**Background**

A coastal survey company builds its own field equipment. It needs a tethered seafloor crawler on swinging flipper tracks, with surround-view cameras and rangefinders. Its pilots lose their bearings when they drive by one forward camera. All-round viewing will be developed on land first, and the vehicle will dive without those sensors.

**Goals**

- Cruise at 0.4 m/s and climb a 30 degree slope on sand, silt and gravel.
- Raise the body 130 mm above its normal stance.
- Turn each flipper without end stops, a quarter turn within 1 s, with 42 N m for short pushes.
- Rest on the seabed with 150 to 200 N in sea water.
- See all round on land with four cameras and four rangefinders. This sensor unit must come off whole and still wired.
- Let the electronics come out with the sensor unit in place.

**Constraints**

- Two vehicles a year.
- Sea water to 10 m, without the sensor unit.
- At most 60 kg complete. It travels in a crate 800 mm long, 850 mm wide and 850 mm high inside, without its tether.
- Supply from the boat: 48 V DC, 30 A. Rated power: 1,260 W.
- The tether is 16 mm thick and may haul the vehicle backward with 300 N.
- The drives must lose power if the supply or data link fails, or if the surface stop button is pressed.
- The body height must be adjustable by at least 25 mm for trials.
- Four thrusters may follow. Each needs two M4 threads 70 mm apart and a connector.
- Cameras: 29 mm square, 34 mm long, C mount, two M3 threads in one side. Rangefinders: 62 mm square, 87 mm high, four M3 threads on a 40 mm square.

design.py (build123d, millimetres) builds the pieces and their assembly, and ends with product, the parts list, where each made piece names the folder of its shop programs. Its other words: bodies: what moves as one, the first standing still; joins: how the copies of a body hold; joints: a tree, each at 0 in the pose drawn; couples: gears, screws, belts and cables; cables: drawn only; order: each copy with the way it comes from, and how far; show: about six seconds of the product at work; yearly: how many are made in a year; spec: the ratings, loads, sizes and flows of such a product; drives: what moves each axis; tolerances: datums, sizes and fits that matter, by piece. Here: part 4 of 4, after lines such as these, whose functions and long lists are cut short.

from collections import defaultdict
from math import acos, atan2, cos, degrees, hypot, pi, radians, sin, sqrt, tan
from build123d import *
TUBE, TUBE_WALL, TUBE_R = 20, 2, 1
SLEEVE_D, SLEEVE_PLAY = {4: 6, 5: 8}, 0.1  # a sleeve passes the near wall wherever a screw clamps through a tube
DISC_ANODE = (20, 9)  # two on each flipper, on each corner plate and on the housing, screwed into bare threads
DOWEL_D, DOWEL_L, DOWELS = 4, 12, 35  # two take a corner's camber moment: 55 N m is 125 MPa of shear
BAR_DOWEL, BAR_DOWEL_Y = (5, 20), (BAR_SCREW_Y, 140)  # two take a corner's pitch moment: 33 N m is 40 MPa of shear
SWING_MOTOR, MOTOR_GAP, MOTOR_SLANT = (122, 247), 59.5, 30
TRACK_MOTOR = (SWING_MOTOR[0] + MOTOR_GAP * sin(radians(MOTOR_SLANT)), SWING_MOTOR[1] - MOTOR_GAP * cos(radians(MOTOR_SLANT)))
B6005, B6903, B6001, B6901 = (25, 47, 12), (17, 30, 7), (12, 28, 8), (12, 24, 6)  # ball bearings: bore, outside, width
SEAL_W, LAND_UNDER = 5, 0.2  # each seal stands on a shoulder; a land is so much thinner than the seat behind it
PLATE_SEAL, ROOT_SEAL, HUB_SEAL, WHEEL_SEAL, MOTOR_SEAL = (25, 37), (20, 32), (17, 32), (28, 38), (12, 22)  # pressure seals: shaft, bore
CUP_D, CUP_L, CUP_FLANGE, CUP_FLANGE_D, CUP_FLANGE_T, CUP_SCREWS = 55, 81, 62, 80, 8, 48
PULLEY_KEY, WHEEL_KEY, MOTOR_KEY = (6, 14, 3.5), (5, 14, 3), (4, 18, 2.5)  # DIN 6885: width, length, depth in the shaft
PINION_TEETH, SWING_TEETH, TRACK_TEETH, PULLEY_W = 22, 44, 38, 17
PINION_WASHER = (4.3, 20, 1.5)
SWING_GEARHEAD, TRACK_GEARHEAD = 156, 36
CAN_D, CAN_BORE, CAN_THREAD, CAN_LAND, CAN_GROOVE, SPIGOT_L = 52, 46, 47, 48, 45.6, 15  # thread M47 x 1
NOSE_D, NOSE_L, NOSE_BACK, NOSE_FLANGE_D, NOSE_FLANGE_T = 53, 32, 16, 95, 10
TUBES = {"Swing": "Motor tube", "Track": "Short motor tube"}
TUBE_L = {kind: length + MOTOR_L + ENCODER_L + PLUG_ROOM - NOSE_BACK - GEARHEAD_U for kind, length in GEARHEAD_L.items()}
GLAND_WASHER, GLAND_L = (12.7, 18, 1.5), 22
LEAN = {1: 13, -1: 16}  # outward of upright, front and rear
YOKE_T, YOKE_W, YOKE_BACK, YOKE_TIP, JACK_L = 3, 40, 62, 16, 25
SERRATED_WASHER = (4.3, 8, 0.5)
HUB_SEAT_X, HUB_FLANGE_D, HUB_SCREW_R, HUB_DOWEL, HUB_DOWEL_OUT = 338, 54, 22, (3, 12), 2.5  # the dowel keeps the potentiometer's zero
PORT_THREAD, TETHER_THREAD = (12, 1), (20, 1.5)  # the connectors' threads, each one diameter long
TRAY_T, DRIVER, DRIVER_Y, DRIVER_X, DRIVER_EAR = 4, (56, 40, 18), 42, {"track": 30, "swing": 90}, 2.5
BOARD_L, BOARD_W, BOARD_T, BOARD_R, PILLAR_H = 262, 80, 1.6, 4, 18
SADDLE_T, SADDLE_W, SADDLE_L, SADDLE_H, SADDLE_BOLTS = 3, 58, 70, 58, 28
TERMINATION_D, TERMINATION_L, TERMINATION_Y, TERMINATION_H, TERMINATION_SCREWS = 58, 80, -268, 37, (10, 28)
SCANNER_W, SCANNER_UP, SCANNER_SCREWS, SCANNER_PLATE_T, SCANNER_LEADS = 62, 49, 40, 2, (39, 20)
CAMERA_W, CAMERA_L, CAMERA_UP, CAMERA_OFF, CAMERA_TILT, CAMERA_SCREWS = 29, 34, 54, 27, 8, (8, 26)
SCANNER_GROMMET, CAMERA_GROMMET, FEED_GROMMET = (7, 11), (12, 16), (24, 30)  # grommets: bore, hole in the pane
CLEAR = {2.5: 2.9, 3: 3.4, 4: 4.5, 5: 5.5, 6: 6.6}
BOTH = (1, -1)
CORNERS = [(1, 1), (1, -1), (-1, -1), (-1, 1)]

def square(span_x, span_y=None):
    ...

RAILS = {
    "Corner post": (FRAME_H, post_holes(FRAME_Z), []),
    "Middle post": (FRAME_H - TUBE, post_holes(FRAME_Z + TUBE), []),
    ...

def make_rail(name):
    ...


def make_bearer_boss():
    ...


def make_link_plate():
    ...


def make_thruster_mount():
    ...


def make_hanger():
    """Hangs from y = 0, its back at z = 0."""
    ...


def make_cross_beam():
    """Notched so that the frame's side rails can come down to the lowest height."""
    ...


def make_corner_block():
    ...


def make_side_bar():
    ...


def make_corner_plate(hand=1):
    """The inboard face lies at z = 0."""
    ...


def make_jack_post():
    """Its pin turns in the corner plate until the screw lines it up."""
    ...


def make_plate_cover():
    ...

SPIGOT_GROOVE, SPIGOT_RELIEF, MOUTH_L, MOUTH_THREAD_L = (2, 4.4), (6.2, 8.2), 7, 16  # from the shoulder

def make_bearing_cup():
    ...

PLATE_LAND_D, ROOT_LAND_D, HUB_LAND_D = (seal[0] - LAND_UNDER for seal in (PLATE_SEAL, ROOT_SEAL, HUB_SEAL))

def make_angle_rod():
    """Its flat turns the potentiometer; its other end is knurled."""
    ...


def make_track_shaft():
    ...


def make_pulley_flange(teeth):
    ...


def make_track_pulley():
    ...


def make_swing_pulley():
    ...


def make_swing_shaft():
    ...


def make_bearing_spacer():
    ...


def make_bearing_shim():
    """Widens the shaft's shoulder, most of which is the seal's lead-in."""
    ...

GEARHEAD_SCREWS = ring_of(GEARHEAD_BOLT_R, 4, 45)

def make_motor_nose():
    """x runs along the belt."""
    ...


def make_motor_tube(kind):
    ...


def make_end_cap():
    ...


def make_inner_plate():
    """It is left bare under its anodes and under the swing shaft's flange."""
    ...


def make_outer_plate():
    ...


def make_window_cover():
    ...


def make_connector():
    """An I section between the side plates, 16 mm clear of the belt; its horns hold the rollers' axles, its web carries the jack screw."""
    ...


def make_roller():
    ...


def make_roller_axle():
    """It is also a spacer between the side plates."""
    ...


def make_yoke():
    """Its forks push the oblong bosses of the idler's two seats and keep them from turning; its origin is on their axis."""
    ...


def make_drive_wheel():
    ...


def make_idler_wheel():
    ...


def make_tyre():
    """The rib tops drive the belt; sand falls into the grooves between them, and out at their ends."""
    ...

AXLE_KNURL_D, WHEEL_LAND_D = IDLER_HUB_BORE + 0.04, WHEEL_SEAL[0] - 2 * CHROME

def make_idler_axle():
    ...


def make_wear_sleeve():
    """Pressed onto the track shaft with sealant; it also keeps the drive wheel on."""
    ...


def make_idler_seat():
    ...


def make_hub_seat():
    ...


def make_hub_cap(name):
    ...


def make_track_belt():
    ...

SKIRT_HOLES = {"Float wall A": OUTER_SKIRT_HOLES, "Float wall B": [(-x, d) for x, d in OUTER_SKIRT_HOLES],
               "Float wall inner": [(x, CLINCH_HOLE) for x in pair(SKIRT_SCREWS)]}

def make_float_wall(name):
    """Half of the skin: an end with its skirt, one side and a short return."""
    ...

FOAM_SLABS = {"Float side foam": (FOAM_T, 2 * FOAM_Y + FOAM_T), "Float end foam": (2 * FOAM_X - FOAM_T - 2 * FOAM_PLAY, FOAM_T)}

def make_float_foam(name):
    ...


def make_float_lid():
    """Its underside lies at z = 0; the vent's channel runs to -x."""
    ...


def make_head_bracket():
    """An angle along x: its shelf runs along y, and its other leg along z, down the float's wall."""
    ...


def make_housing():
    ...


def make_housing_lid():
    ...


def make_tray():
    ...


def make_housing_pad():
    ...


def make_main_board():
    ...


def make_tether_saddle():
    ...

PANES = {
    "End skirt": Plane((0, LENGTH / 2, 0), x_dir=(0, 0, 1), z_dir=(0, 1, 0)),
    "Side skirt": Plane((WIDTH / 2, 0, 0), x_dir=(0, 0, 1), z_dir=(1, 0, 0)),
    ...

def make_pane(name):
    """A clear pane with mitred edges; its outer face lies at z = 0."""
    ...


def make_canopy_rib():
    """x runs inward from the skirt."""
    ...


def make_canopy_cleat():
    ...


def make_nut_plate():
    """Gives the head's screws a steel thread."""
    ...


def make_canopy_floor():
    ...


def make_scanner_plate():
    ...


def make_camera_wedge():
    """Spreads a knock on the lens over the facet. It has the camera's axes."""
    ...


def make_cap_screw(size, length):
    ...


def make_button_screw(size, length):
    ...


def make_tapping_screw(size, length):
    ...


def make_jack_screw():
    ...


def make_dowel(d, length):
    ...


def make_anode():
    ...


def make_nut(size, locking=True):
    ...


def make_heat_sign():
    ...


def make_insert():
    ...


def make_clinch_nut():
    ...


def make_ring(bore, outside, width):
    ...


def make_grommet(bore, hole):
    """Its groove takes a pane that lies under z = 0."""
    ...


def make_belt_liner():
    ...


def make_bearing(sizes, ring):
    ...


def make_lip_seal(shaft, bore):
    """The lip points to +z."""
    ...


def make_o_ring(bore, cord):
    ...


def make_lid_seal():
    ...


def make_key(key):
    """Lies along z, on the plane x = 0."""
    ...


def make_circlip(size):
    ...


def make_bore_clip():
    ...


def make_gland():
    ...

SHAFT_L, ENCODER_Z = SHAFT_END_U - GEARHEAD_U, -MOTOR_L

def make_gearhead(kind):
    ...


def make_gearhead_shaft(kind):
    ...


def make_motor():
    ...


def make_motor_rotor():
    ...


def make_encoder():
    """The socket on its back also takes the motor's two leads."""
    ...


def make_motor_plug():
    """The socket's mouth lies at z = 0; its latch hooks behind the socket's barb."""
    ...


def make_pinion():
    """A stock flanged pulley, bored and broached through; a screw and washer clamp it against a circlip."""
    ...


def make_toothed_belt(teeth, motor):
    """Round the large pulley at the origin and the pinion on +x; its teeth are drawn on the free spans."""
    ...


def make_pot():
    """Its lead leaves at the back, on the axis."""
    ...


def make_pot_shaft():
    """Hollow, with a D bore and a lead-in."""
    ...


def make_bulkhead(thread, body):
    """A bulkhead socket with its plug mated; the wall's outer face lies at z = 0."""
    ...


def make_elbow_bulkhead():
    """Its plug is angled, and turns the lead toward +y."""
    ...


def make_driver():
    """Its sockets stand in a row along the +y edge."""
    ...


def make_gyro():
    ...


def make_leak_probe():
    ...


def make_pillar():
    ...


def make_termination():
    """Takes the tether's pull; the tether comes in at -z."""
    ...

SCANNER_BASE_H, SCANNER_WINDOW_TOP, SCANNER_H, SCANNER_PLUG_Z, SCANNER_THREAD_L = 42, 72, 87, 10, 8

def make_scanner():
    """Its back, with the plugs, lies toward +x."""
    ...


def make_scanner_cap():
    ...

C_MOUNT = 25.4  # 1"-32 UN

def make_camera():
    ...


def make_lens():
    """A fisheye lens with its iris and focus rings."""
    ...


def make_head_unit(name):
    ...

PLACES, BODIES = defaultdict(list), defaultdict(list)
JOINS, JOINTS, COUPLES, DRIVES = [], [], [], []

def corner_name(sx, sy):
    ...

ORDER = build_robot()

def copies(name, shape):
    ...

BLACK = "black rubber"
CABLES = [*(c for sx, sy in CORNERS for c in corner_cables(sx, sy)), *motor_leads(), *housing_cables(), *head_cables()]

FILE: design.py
if __name__ == "__main__":
    assembly = Compound(children=[
        *copies("Bottom side rail", make_rail("Bottom side rail")),  # Bottom side rail
        *copies("Corner post", make_rail("Corner post")),  # Corner post
        *copies("Bottom end rail", make_rail("Bottom end rail")),  # Bottom end rail
        *copies("Middle post", make_rail("Middle post")),  # Middle post
        *copies("Top side rail", make_rail("Top side rail")),  # Top side rail
        *copies("Top end rail", make_rail("Top end rail")),  # Top end rail
        *copies("Top inner rail", make_rail("Top inner rail")),  # Top inner rail
        *copies("Bearer", make_rail("Bearer")),  # Bearer
        *copies("Bearer boss", make_bearer_boss()),  # Bearer boss
        *copies("Sleeve 4", make_ring(4.3, SLEEVE_D[4], TUBE - TUBE_WALL)),  # Sleeve 4
        *copies("Link plate", make_link_plate()),  # Link plate
        *copies("Heat sign", make_heat_sign()),  # Heat sign
        *copies("Housing", make_housing()),  # Housing
        *copies("Bulkhead connector", make_bulkhead(PORT_THREAD[0], 15)),  # Bulkhead connector
        *copies("Elbow connector", make_elbow_bulkhead()),  # Elbow connector
        *copies("Tray", make_tray()),  # Tray
        *copies("Motor driver", make_driver()),  # Motor driver
        *copies("Gyro unit", make_gyro()),  # Gyro unit
        *copies("Leak probe", make_leak_probe()),  # Leak probe
        *copies("Pillar", make_pillar()),  # Pillar
        *copies("Main board", make_main_board()),  # Main board
        *copies("Lid seal", make_lid_seal()),  # Lid seal
        *copies("Housing lid", make_housing_lid()),  # Housing lid
        *copies("Tether connector", make_bulkhead(TETHER_THREAD[0], 24)),  # Tether connector
        *copies("Housing pad", make_housing_pad()),  # Housing pad
        *copies("Sleeve 5", make_ring(5.3, SLEEVE_D[5], TUBE - TUBE_WALL)),  # Sleeve 5
        *copies("Hanger", make_hanger()),  # Hanger
        *copies("Cross beam", make_cross_beam()),  # Cross beam
        *copies("Corner block", make_corner_block()),  # Corner block
        *copies("Dowel 4x12", make_dowel(DOWEL_D, DOWEL_L)),  # Dowel 4x12
        *copies("Dowel 5x20", make_dowel(*BAR_DOWEL)),  # Dowel 5x20
        *copies("Dowel 3x12", make_dowel(*HUB_DOWEL)),  # Dowel 3x12
        *copies("Anode", make_anode()),  # Anode
        *copies("Disc anode", make_ring(CLEAR[4], *DISC_ANODE)),  # Disc anode
        *copies("Corner plate A", make_corner_plate()),  # Corner plate A
        *copies("Track shaft", make_track_shaft()),  # Track shaft
        *copies("Bearing 6005 inner", make_bearing(B6005, "inner")),  # Bearing 6005 inner
        *copies("Bearing 6005 outer", make_bearing(B6005, "outer")),  # Bearing 6005 outer
        *copies("Cup O-ring", make_o_ring(47, 1.5)),  # Cup O-ring
        *copies("Bearing cup", make_bearing_cup()),  # Bearing cup
        *copies("Seal 25x37", make_lip_seal(PLATE_LAND_D, PLATE_SEAL[1])),  # Seal 25x37
        *copies("Motor nose", make_motor_nose()),  # Motor nose
        *copies("Bearing 6001 inner", make_bearing(B6001, "inner")),  # Bearing 6001 inner
        *copies("Bearing 6001 outer", make_bearing(B6001, "outer")),  # Bearing 6001 outer
        *copies("Swing gearhead", make_gearhead("Swing")),  # Swing gearhead
        *copies("Swing gearhead shaft", make_gearhead_shaft("Swing")),  # Swing gearhead shaft
        *copies("Swing motor", make_motor()),  # Swing motor
        *copies("Swing motor rotor", make_motor_rotor()),  # Swing motor rotor
        *copies("Swing encoder", make_encoder()),  # Swing encoder
        *copies("Sealing washer", make_ring(4.5, 7, 1)),  # Sealing washer
        *copies("Seal 12x22", make_lip_seal(*MOTOR_SEAL)),  # Seal 12x22
        *copies("Can O-ring", make_o_ring(45, 1.5)),  # Can O-ring
        *copies("Motor tube", make_motor_tube("Swing")),  # Motor tube
        *copies("Short motor tube", make_motor_tube("Track")),  # Short motor tube
        *copies("Motor plug", make_motor_plug()),  # Motor plug
        *copies("Jack post", make_jack_post()),  # Jack post
        *copies("End cap", make_end_cap()),  # End cap
        *copies("Gland washer", make_ring(*GLAND_WASHER)),  # Gland washer
        *copies("Cable gland", make_gland()),  # Cable gland
        *copies("Track gearhead", make_gearhead("Track")),  # Track gearhead
        *copies("Track gearhead shaft", make_gearhead_shaft("Track")),  # Track gearhead shaft
        *copies("Track motor", make_motor()),  # Track motor
        *copies("Track motor rotor", make_motor_rotor()),  # Track motor rotor
        *copies("Track encoder", make_encoder()),  # Track encoder
        *copies("Plate cover", make_plate_cover()),  # Plate cover
        *copies("Potentiometer", make_pot()),  # Potentiometer
        *copies("Potentiometer shaft", make_pot_shaft()),  # Potentiometer shaft
        *copies("Corner plate B", make_corner_plate(-1)),  # Corner plate B
        *copies("Side bar", make_side_bar()),  # Side bar
        *copies("Key 6x14", make_key(PULLEY_KEY)),  # Key 6x14
        *copies("Track pulley", make_track_pulley()),  # Track pulley
        *copies("Track pulley flange", make_pulley_flange(TRACK_TEETH)),  # Track pulley flange
        *copies("Circlip 20", make_circlip(20)),  # Circlip 20
        *copies("Key 4x18", make_key(MOTOR_KEY)),  # Key 4x18
        *copies("Pinion", make_pinion()),  # Pinion
        *copies("Pinion washer", make_ring(*PINION_WASHER)),  # Pinion washer
        *copies("Circlip 12", make_circlip(12)),  # Circlip 12
        *copies("Track drive belt", make_toothed_belt(TRACK_TEETH, TRACK_MOTOR)),  # Track drive belt
        *copies("Swing shaft", make_swing_shaft()),  # Swing shaft
        *copies("Bearing 6903 inner", make_bearing(B6903, "inner")),  # Bearing 6903 inner
        *copies("Bearing 6903 outer", make_bearing(B6903, "outer")),  # Bearing 6903 outer
        *copies("Bearing shim", make_bearing_shim()),  # Bearing shim
        *copies("Bearing spacer", make_bearing_spacer()),  # Bearing spacer
        *copies("Bore clip 30", make_bore_clip()),  # Bore clip 30
        *copies("Seal 20x32", make_lip_seal(ROOT_LAND_D, ROOT_SEAL[1])),  # Seal 20x32
        *copies("Inner plate", make_inner_plate()),  # Inner plate
        *copies("Window cover", make_window_cover()),  # Window cover
        *copies("Serrated washer M4", make_ring(*SERRATED_WASHER)),  # Serrated washer M4
        *copies("Swing pulley", make_swing_pulley()),  # Swing pulley
        *copies("Swing pulley flange", make_pulley_flange(SWING_TEETH)),  # Swing pulley flange
        *copies("Connector", make_connector()),  # Connector
        *copies("Roller", make_roller()),  # Roller
        *copies("Roller axle", make_roller_axle()),  # Roller axle
        *copies("Idler wheel", make_idler_wheel()),  # Idler wheel
        *copies("Tyre", make_tyre()),  # Tyre
        *copies("Idler axle", make_idler_axle()),  # Idler axle
        *copies("Idler seat", make_idler_seat()),  # Idler seat
        *copies("Bearing 6901 inner", make_bearing(B6901, "inner")),  # Bearing 6901 inner
        *copies("Bearing 6901 outer", make_bearing(B6901, "outer")),  # Bearing 6901 outer
        *copies("Seal 28x38", make_lip_seal(WHEEL_LAND_D, WHEEL_SEAL[1])),  # Seal 28x38
        *copies("Yoke", make_yoke()),  # Yoke
        *copies("Swing drive belt", make_toothed_belt(SWING_TEETH, SWING_MOTOR)),  # Swing drive belt
        *copies("Circlip 17", make_circlip(17)),  # Circlip 17
        *copies("Seal 17x32", make_lip_seal(HUB_LAND_D, HUB_SEAL[1])),  # Seal 17x32
        *copies("Key 5x14", make_key(WHEEL_KEY)),  # Key 5x14
        *copies("Drive wheel", make_drive_wheel()),  # Drive wheel
        *copies("Circlip 15", make_circlip(15)),  # Circlip 15
        *copies("Wear sleeve", make_wear_sleeve()),  # Wear sleeve
        *copies("Track belt", make_track_belt()),  # Track belt
        *copies("Belt liner", make_belt_liner()),  # Belt liner
        *copies("Outer plate", make_outer_plate()),  # Outer plate
        *copies("Hub seat", make_hub_seat()),  # Hub seat
        *copies("Angle rod", make_angle_rod()),  # Angle rod
        *copies("Hub cap", make_hub_cap("Hub cap")),  # Hub cap
        *copies("Rear hub cap", make_hub_cap("Rear hub cap")),  # Rear hub cap
        *copies("Tether saddle", make_tether_saddle()),  # Tether saddle
        *copies("Tether termination", make_termination()),  # Tether termination
        *copies("Float wall inner", make_float_wall("Float wall inner")),  # Float wall inner
        *copies("Float side foam", make_float_foam("Float side foam")),  # Float side foam
        *copies("Float end foam", make_float_foam("Float end foam")),  # Float end foam
        *copies("Float wall B", make_float_wall("Float wall B")),  # Float wall B
        *copies("Float lid", make_float_lid()),  # Float lid
        *copies("Thruster mount", make_thruster_mount()),  # Thruster mount
        *copies("Washer M4", make_ring(4.3, 9, 0.8)),  # Washer M4
        *copies("Washer M5", make_ring(5.3, 10, 1)),  # Washer M5
        *copies("Head bracket", make_head_bracket()),  # Head bracket
        *copies("Nut plate", make_nut_plate()),  # Nut plate
        *copies("Float wall A", make_float_wall("Float wall A")),  # Float wall A
        *copies("Canopy floor", make_canopy_floor()),  # Canopy floor
        *copies("Feed grommet", make_grommet(*FEED_GROMMET)),  # Feed grommet
        *copies("Insert M2.5x3", make_insert()),  # Insert M2.5x3
        *copies("Network switch", make_head_unit("Network switch")),  # Network switch
        *copies("Sensor converter", make_head_unit("Sensor converter")),  # Sensor converter
        *copies("Camera hub", make_head_unit("Camera hub")),  # Camera hub
        *copies("Canopy top", make_pane("Canopy top")),  # Canopy top
        *copies("Camera grommet", make_grommet(*CAMERA_GROMMET)),  # Camera grommet
        *copies("End slope", make_pane("End slope")),  # End slope
        *copies("Side slope", make_pane("Side slope")),  # Side slope
        *copies("Corner facet", make_pane("Corner facet")),  # Corner facet
        *copies("End skirt", make_pane("End skirt")),  # End skirt
        *copies("Side skirt", make_pane("Side skirt")),  # Side skirt
        *copies("Canopy cleat", make_canopy_cleat()),  # Canopy cleat
        *copies("Canopy rib", make_canopy_rib()),  # Canopy rib
        *copies("Scanner grommet", make_grommet(*SCANNER_GROMMET)),  # Scanner grommet
        *copies("Scanner plate", make_scanner_plate()),  # Scanner plate
        *copies("Rangefinder", make_scanner()),  # Rangefinder
        *copies("Rangefinder cap", make_scanner_cap()),  # Rangefinder cap
        *copies("Camera", make_camera()),  # Camera
        *copies("Lens", make_lens()),  # Lens
        *copies("Camera wedge", make_camera_wedge()),  # Camera wedge
        *copies("Screw M4x30", make_cap_screw(4, 30)),  # Screw M4x30
        *copies("Lock nut M4", make_nut(4)),  # Lock nut M4
        *copies("Button screw M3x6", make_button_screw(3, 6)),  # Button screw M3x6
        *copies("Screw M4x16", make_cap_screw(4, 16)),  # Screw M4x16
        *copies("Screw M5x35", make_cap_screw(5, 35)),  # Screw M5x35
        *copies("Screw M5x30", make_cap_screw(5, 30)),  # Screw M5x30
        *copies("Button screw M6x35", make_button_screw(6, 35)),  # Button screw M6x35
        *copies("Lock nut M6", make_nut(6)),  # Lock nut M6
        *copies("Screw M5x20", make_cap_screw(5, 20)),  # Screw M5x20
        *copies("Screw M4x20", make_cap_screw(4, 20)),  # Screw M4x20
        *copies("Screw M5x25", make_cap_screw(5, 25)),  # Screw M5x25
        *copies("Button screw M4x10", make_button_screw(4, 10)),  # Button screw M4x10
        *copies("Button screw M5x20", make_button_screw(5, 20)),  # Button screw M5x20
        *copies("Jack screw", make_jack_screw()),  # Jack screw
        *copies("Nut M5", make_nut(5, locking=False)),  # Nut M5
        *copies("Button screw M4x12", make_button_screw(4, 12)),  # Button screw M4x12
        *copies("Button screw M5x8", make_button_screw(5, 8)),  # Button screw M5x8
        *copies("Screw M3x16", make_cap_screw(3, 16)),  # Screw M3x16
        *copies("Button screw M3x8", make_button_screw(3, 8)),  # Button screw M3x8
        *copies("Lock nut M5", make_nut(5)),  # Lock nut M5
        *copies("Clinch nut M4", make_clinch_nut()),  # Clinch nut M4
        *copies("Tapping screw 2.2x6.5", make_tapping_screw(2.2, 6.5)),  # Tapping screw 2.2x6.5
        *copies("Screw M4x25", make_cap_screw(4, 25)),  # Screw M4x25
        *copies("Screw M4x35", make_cap_screw(4, 35)),  # Screw M4x35
        *copies("Screw M5x12", make_cap_screw(5, 12)),  # Screw M5x12
        *copies("Button screw M2.5x5", make_button_screw(2.5, 5)),  # Button screw M2.5x5
        *copies("Button screw M3x12", make_button_screw(3, 12)),  # Button screw M3x12
        *copies("Screw M4x12", make_cap_screw(4, 12)),  # Screw M4x12
    ])


# ---------------------------------------------------------------- product

def made(material, finish, *names, **more):
    return {name: {"folder": name.lower().replace(" ", "_"), "material": material, "finish": finish, **more} for name in names}


def bought(what, finish, material, grams, *names, **more):
    return {name: {"bought": what, "finish": finish, "material": material, "grams": grams, **more} for name in names}


def thread(male, d, pitch, start, end):
    return {"male": male, "d": d, "pitch": pitch, "from": start, "to": end}


def can_thread(male, z, way):
    span = (SPIGOT_RELIEF[1], SPIGOT_L) if male else (MOUTH_L, MOUTH_THREAD_L)
    return thread(male, CAN_THREAD, 1, *((0, 0, z + way * u) for u in span))

def gearmotor(kind, ratio, grams):
    what = (f"48 V 150 W DC motor, 40 mm, with planetary gearbox {ratio}:1, 500-line encoder and 8-pole socket; output shaft to order, "
            f"12 x {SHAFT_L} in 316, hard chromed and ground, with keyseat, circlip groove and M4 end")
    return {**bought(what, "steel", "steel C45", grams[0], f"{kind} gearhead", threads=[thread(False, 4, 0.7, (x, y, 0), (x, y, -10)) for x, y in GEARHEAD_SCREWS]),
            **bought(what, "stainless steel", STAINLESS, grams[1], f"{kind} gearhead shaft", threads=[thread(False, 4, 0.7, (0, 0, SHAFT_L), (0, 0, SHAFT_L - 10))]),
            **bought(what, "black paint", "mild steel S235", 370, f"{kind} motor"),
            **bought(what, "copper", "copper", 110, f"{kind} motor rotor"),
            **bought(what, "black plastic", "PBT-GF30", 15, f"{kind} encoder")}


STANDARDS = {"Screw": "ISO4762", "Button screw": "ISO7380", "Dowel": "ISO2338", "Tapping screw": "TAPPING",
             "Lock nut": "ISO10511", "Nut": "ISO4032", "Clinch nut": "CLINCH", "Washer": "ISO7089"}
ALUMINIUM, SHEET, STAINLESS, BLACK_ANODISED = "aluminium 6061-T6", "aluminium 5052-H32", "stainless steel 316", "black anodised"
SCANNER = "laser rangefinder, 270 degrees, 30 m, Ethernet, 12 V 8 W"
POTENTIOMETER = "contactless hollow-shaft potentiometer, 360 degrees without a gap, 3.3 V, D bore 4"

PIECES = {
    **made("aluminium 6063-T6", "aluminium", *RAILS, "Head bracket"),
    **made(ALUMINIUM, BLACK_ANODISED, "Link plate", "Hanger", "Cross beam", "Corner block", "Side bar", "Corner plate A", "Corner plate B", "Plate cover",
           "Inner plate", "Outer plate", "Window cover", "Connector", "Idler seat", "Hub seat", "Drive wheel", "Idler wheel"),
    **made(ALUMINIUM, BLACK_ANODISED, "Motor nose", threads=[can_thread(True, -NOSE_BACK, -1)]),
    **made(ALUMINIUM, BLACK_ANODISED, "Bearing cup", threads=[can_thread(False, -CUP_L, 1)]),
    **{name: made(ALUMINIUM, "aluminium", name, threads=[can_thread(False, 0, 1), can_thread(False, TUBE_L[kind], -1)])[name] for kind, name in TUBES.items()},
    **made(ALUMINIUM, "aluminium", "End cap", threads=[can_thread(True, 0, 1)]),
    **made(ALUMINIUM, "aluminium", "Bearer boss", "Track pulley", "Swing pulley", "Housing", "Housing lid", "Tray", "Scanner plate", "Camera wedge"),
    **made(STAINLESS, "stainless steel", "Track shaft", "Swing shaft", "Idler axle", "Roller axle", "Angle rod", "Yoke", "Tether saddle", "Wear sleeve", "Bearing shim", "Bearing spacer", "Jack post", "Nut plate"),
    **made(SHEET, "aluminium", "Track pulley flange", "Swing pulley flange"),
    **made(SHEET, "white paint", *SKIRT_HOLES),
    **made("acetal (POM)", "black plastic", "Roller", "Rear hub cap", "Housing pad"),
    **made("acetal (POM)", "white plastic", "Thruster mount"),
    **made("acetal (POM)", "#c4ccd2 plastic", "Hub cap"),
    **made("HDPE", "white plastic", "Float lid"),
    **made("foam", "#d8d2bc plastic", *FOAM_SLABS),  # rigid, with closed cells
    **made("rubber NR", BLACK, "Tyre", "Track belt"),
    **made("acrylic", "clear", *PANES, "Canopy rib", "Canopy cleat"),
    **made("PC", "clear", "Canopy floor"),
    **made("FR4", "green", "Main board"),
    **gearmotor("Swing", SWING_GEARHEAD, (300, 160)),
    **gearmotor("Track", TRACK_GEARHEAD, (240, 120)),
    **bought("keyed crimp plug with latch, 8 poles, 7 A", "white plastic", "PA6", 2, "Motor plug"),
    **bought(POTENTIOMETER, "blue plastic", "PBT-GF30", 8, "Potentiometer"),
    **bought(POTENTIOMETER, "white plastic", "acetal (POM)", 2, "Potentiometer shaft"),
    **bought("zinc bar anode 85 x 20 x 8, two holes 65 apart", "zinc steel", "zinc", 92, "Anode"),
    **bought("zinc disc anode 20 x 9, hole 4.5", "zinc steel", "zinc", 19, "Disc anode"),
    **bought("self-adhesive warning sign for hot surfaces, 50 x 18 x 0.5, waterproof", "yellow plastic", "PC", 0.5, "Heat sign"),
    **bought("flanged timing pulley 22-8M-15 in 6061, hard anodised, bored 12 and keyed through", "aluminium", ALUMINIUM, 100, "Pinion"),
    **bought("mudguard washer 4.3 x 20 x 1.5", "stainless steel", STAINLESS, 3.6, "Pinion washer"),
    **bought("DIN 6798 A serrated washer 4.3", "stainless steel", STAINLESS, 0.1, "Serrated washer M4"),
    **bought("DIN 472 circlip 30", "stainless steel", "stainless spring steel 301", 2, "Bore clip 30"),
    **bought("endless woven polyester belt 660 x 40.5 x 0.5, waterproof, faced with grit", "dark grey plastic", "fabric", 15, "Belt liner"),
    **bought("bonded sealing washer M4, 4.5 x 7 x 1", "stainless steel", STAINLESS, 0.2, "Sealing washer"),
    **bought("bonded sealing washer M12, 12.7 x 18 x 1.5", "stainless steel", STAINLESS, 1.2, "Gland washer"),
    **bought("high-torque timing belt 680-8M-15, glass cord, 900 N working pull", BLACK, "rubber CR", 58, "Swing drive belt"),
    **bought("high-torque timing belt 536-8M-15, glass cord, 900 N working pull", BLACK, "rubber CR", 46, "Track drive belt"),
    **bought("O-ring 268 x 2.5 NBR", BLACK, "rubber NBR", 5, "Lid seal"),
    **bought("wet-mate bulkhead connector M12 x 1, 8 poles, 10 A, with O-ring and keyed plug", BLACK, "rubber CR", 30, "Bulkhead connector",
             threads=[thread(True, *PORT_THREAD, (0, 0, 0), (0, 0, -PORT_THREAD[0]))]),
    **bought("wet-mate bulkhead connector M12 x 1, 3 poles, with O-ring and keyed angled plug", BLACK, "rubber CR", 30, "Elbow connector",
             threads=[thread(True, *PORT_THREAD, (0, 0, 0), (0, 0, -PORT_THREAD[0]))]),
    **bought("wet-mate bulkhead connector M20 x 1.5, 2 poles 40 A and 10 signal poles, with O-ring and keyed plug", BLACK, "rubber CR", 90, "Tether connector",
             threads=[thread(True, *TETHER_THREAD, (0, 0, 0), (0, 0, -TETHER_THREAD[0]))]),
    **bought("potted tether termination with strain relief, for 16 mm cable", "black plastic", "acetal (POM)", 320, "Tether termination",
             threads=[thread(False, 4, 0.7, (s * (SADDLE_W / 2 - SADDLE_T), 0, z), (s * (SADDLE_W / 2 - SADDLE_T - 10), 0, z)) for s in BOTH for z in TERMINATION_SCREWS]),
    **bought("servo driver 48 V, 5 A (15 A peak), CAN, encoder input, runs only with 5 V on its enable input, shorts its motor when off", "#30343a plastic", "PBT-GF30", 58, "Motor driver"),
    **bought("gyro and attitude unit, 5 V, serial", "#b3261e plastic", ALUMINIUM, 25, "Gyro unit"),
    **bought("leak probe with lead", "blue plastic", "PBT-GF30", 2, "Leak probe"),
    **bought("hexagon pillar M3 x 18, male and female", "brass", "brass C360", 4, "Pillar",
             threads=[thread(True, 3, 0.5, (0, 0, 0), (0, 0, -TRAY_T - 5)), thread(False, 3, 0.5, (0, 0, PILLAR_H), (0, 0, PILLAR_H - 8))]),
    **bought(SCANNER, "black plastic", "PC", 250, "Rangefinder", threads=[thread(False, 3, 0.5, (x, y, 0), (x, y, SCANNER_THREAD_L)) for x, y in square(SCANNER_SCREWS)]),
    **bought(SCANNER, "#8f99a6 paint", ALUMINIUM, 50, "Rangefinder cap"),
    **bought("machine-vision camera 29 x 29, C mount, USB, 5 V 2.5 W, with plug", "#b4b9bf paint", ALUMINIUM, 65, "Camera",
             threads=[thread(False, 3, 0.5, (-CAMERA_W / 2, 0, z), (5.5 - CAMERA_W / 2, 0, z)) for z in CAMERA_SCREWS] + [thread(False, C_MOUNT, 0.794, (0, 0, CAMERA_L), (0, 0, CAMERA_L - 4))]),
    **bought("fisheye lens 185 degrees, C mount", "black paint", ALUMINIUM, 135, "Lens", threads=[thread(True, C_MOUNT, 0.794, (0, 0, 0), (0, 0, -3.5))]),
    **bought("spacer sleeve 6 x 4.3 x 18", "stainless steel", STAINLESS, 2, "Sleeve 4"),
    **bought("spacer sleeve 8 x 5.3 x 18", "stainless steel", STAINLESS, 4, "Sleeve 5"),
    **bought("open grommet for an 11 mm hole in a 3 mm panel", "light grey plastic", "silicone", 0.5, "Scanner grommet"),
    **bought("open grommet for a 16 mm hole in a 3 mm panel", "light grey plastic", "silicone", 1, "Camera grommet"),
    **bought("open grommet for a 30 mm hole in a 3 mm panel", "light grey plastic", "silicone", 2, "Feed grommet"),
    "Insert M2.5x3": {"bought": "INSERT M2.5x3"},
    "Cable gland": {"bought": "GLAND M12"},
    "Can O-ring": {"bought": "ORING 45x1.5", "material": "rubber NBR"},
    "Cup O-ring": {"bought": "ORING 47x1.5", "material": "rubber NBR"},
    "Jack screw": {"bought": f"ISO4017 M5x{JACK_L}", "material": STAINLESS, "finish": "stainless steel"},
}
for name, what, finish, grams in (("Network switch", "gigabit switch, 8 ports, 12 V 5 W", "white plastic", 220),
                                  ("Sensor converter", "DC/DC converter 48 V to 12 V, 60 W, with line filter and network feed-through", "light grey plastic", 180),
                                  ("Camera hub", "H.264 video encoder for four USB cameras, 100 Mbit/s Ethernet, 12 V", "dark grey plastic", 160)):
    PIECES |= bought(what, finish, "ABS", grams, name)
for name in [name for name in PLACES if name not in PIECES]:
    kind, _, size = name.rpartition(" ")
    if kind in STANDARDS:
        PIECES[name] = {"bought": f"{STANDARDS[kind]} {size}", "material": STAINLESS, "finish": "stainless steel"}
    elif size in ("inner", "outer") and kind.startswith("Bearing"):
        PIECES[name] = {"bought": kind.upper(), "material": "stainless steel 420"}
    elif kind == "Seal":
        PIECES |= bought(f"pressure shaft seal {size}x{SEAL_W} NBR, 3 bar, with dust lip and stainless spring", BLACK, "rubber NBR", 3, name)
    elif kind == "Key":
        PIECES |= bought(f"DIN 6885 A parallel key {size[0]}x{size}", "stainless steel", STAINLESS, {"4": 2.2, "5": 2.6, "6": 3.6}[size[0]], name)
    elif kind == "Circlip":
        PIECES |= bought(f"DIN 471 circlip {size}", "stainless steel", "stainless spring steel 301", 0.6 if size == "12" else 1, name)


def pose(front, rear, left, right):
    swings = {corner_name(sx, sy) + " swing": (front if sy > 0 else rear) - LEAN[sy] for sx, sy in CORNERS}
    return swings | {corner_name(sx, sy) + " track": right if sx > 0 else left for sx, sy in CORNERS}


product = {
    "name": "Seafloor flipper crawler with surround-view head",
    "yearly": 2,
    "pieces": PIECES,
    "bodies": dict(BODIES),
    "joins": JOINS,
    "joints": JOINTS,
    "couples": COUPLES,
    # The jack screw sets each track to 250 N a side: the tyre then passes 18.7 N m at a friction of 0.5, and 12.5 N m at 0.3.
    # There are no brakes. A driver that is off shorts its motor, so a raised body sinks at 3.5 degrees a second, and on that slope it creeps at 18 mm/s.
    # The tubes are sealed: a motor's 17 W of loss leave through gearhead, nose and tube, about 3 K/W under water and 4.5 in air.
    "drives": DRIVES,
    # Supply: 48 V, 30 A from the ship through the tether; the latching stop button there cuts it, and a chopper takes what braking feeds back.
    #   48 V motor rail: tether > termination > tether connector > main board, one 10 A fuse for each of the eight drivers (red leads).
    #   48 V head rail, 2 A fuse: main board > head connector > sensor converter > 12 V, 5 A for rangefinders, switch and camera hub; the hub feeds the cameras with 5 V.
    #   5 V, 1 A and 3.3 V: made on the main board, for its controller, the gyro, the potentiometers and the leak probe.
    # Each motor and its encoder: two leads > socket on the encoder > latched plug > 8-core cable, gland > coil > bulkhead connector > grey lead > its driver (5 A, 15 A peak).
    # Each potentiometer: 3-core cable, gland > elbow connector > an analogue input of the main board. There are no fans.
    # CAN and the watchdog's enable line run from the main board through each row of drivers (blue leads); the last driver of each row ends the bus.
    #   The line is energised to run: it carries 5 V only while the controller keeps pulsing the watchdog. A dead rail, a hung controller, a lost link or a broken lead stops the drives.
    # RS-485 goes up the tether, and so does 100 Mbit/s Ethernet on four cores: rangefinders and hub > switch > converter > head connector > yellow lead > tether connector.
    #   The hub compresses the four pictures to 8 Mbit/s each; with the rangefinders the link carries about 40 Mbit/s.
    # A TVS array guards the RS-485 pair at its plug. Each kind of signal lead has a plug of its own on the main board: leak probe XH 2, angles XH 3, CAN XH 4, RS-485 XH 5, gyro PH 4.
    # The four outermost bulkhead connectors are for the thrusters, and carry blank plugs.
    "cables": CABLES,
    "order": ORDER,
    # Before it is anodised, the chassis is screwed together on its frame and squared. Each dowel hole is then drilled and reamed H7
    # through both pieces in one pass; the mates are tagged, and go back in the same places.
    "tolerances": {"together": [["Cross beam", "Corner block"], ["Corner plate A", "Side bar"], ["Corner plate B", "Side bar"]]},
    "show": [{"move": pose(50, 90, 0, 0), "seconds": 1.5},
             {"move": pose(50, 90, 360, 360), "seconds": 1.5},
             {"move": pose(90, 90, 540, 180), "seconds": 1},
             {"move": pose(-90, -90, 540, 180), "seconds": 2},
             {"move": pose(LEAN[1], LEAN[-1], 0, 0), "seconds": 1.5}],
    "spec": {"grams": 50300,  # 44.3 kg for the base, and an estimate of 6 kg for the head
             "volts": 48, "watts": 1260,
             "loads": [{"joint": "front right swing", "newton_metres": 42},  # the drive's peak
                       {"on": "Tether termination-1", "newtons": 300, "way": [0, -1, 0]}]},  # hauled back by the tether
}
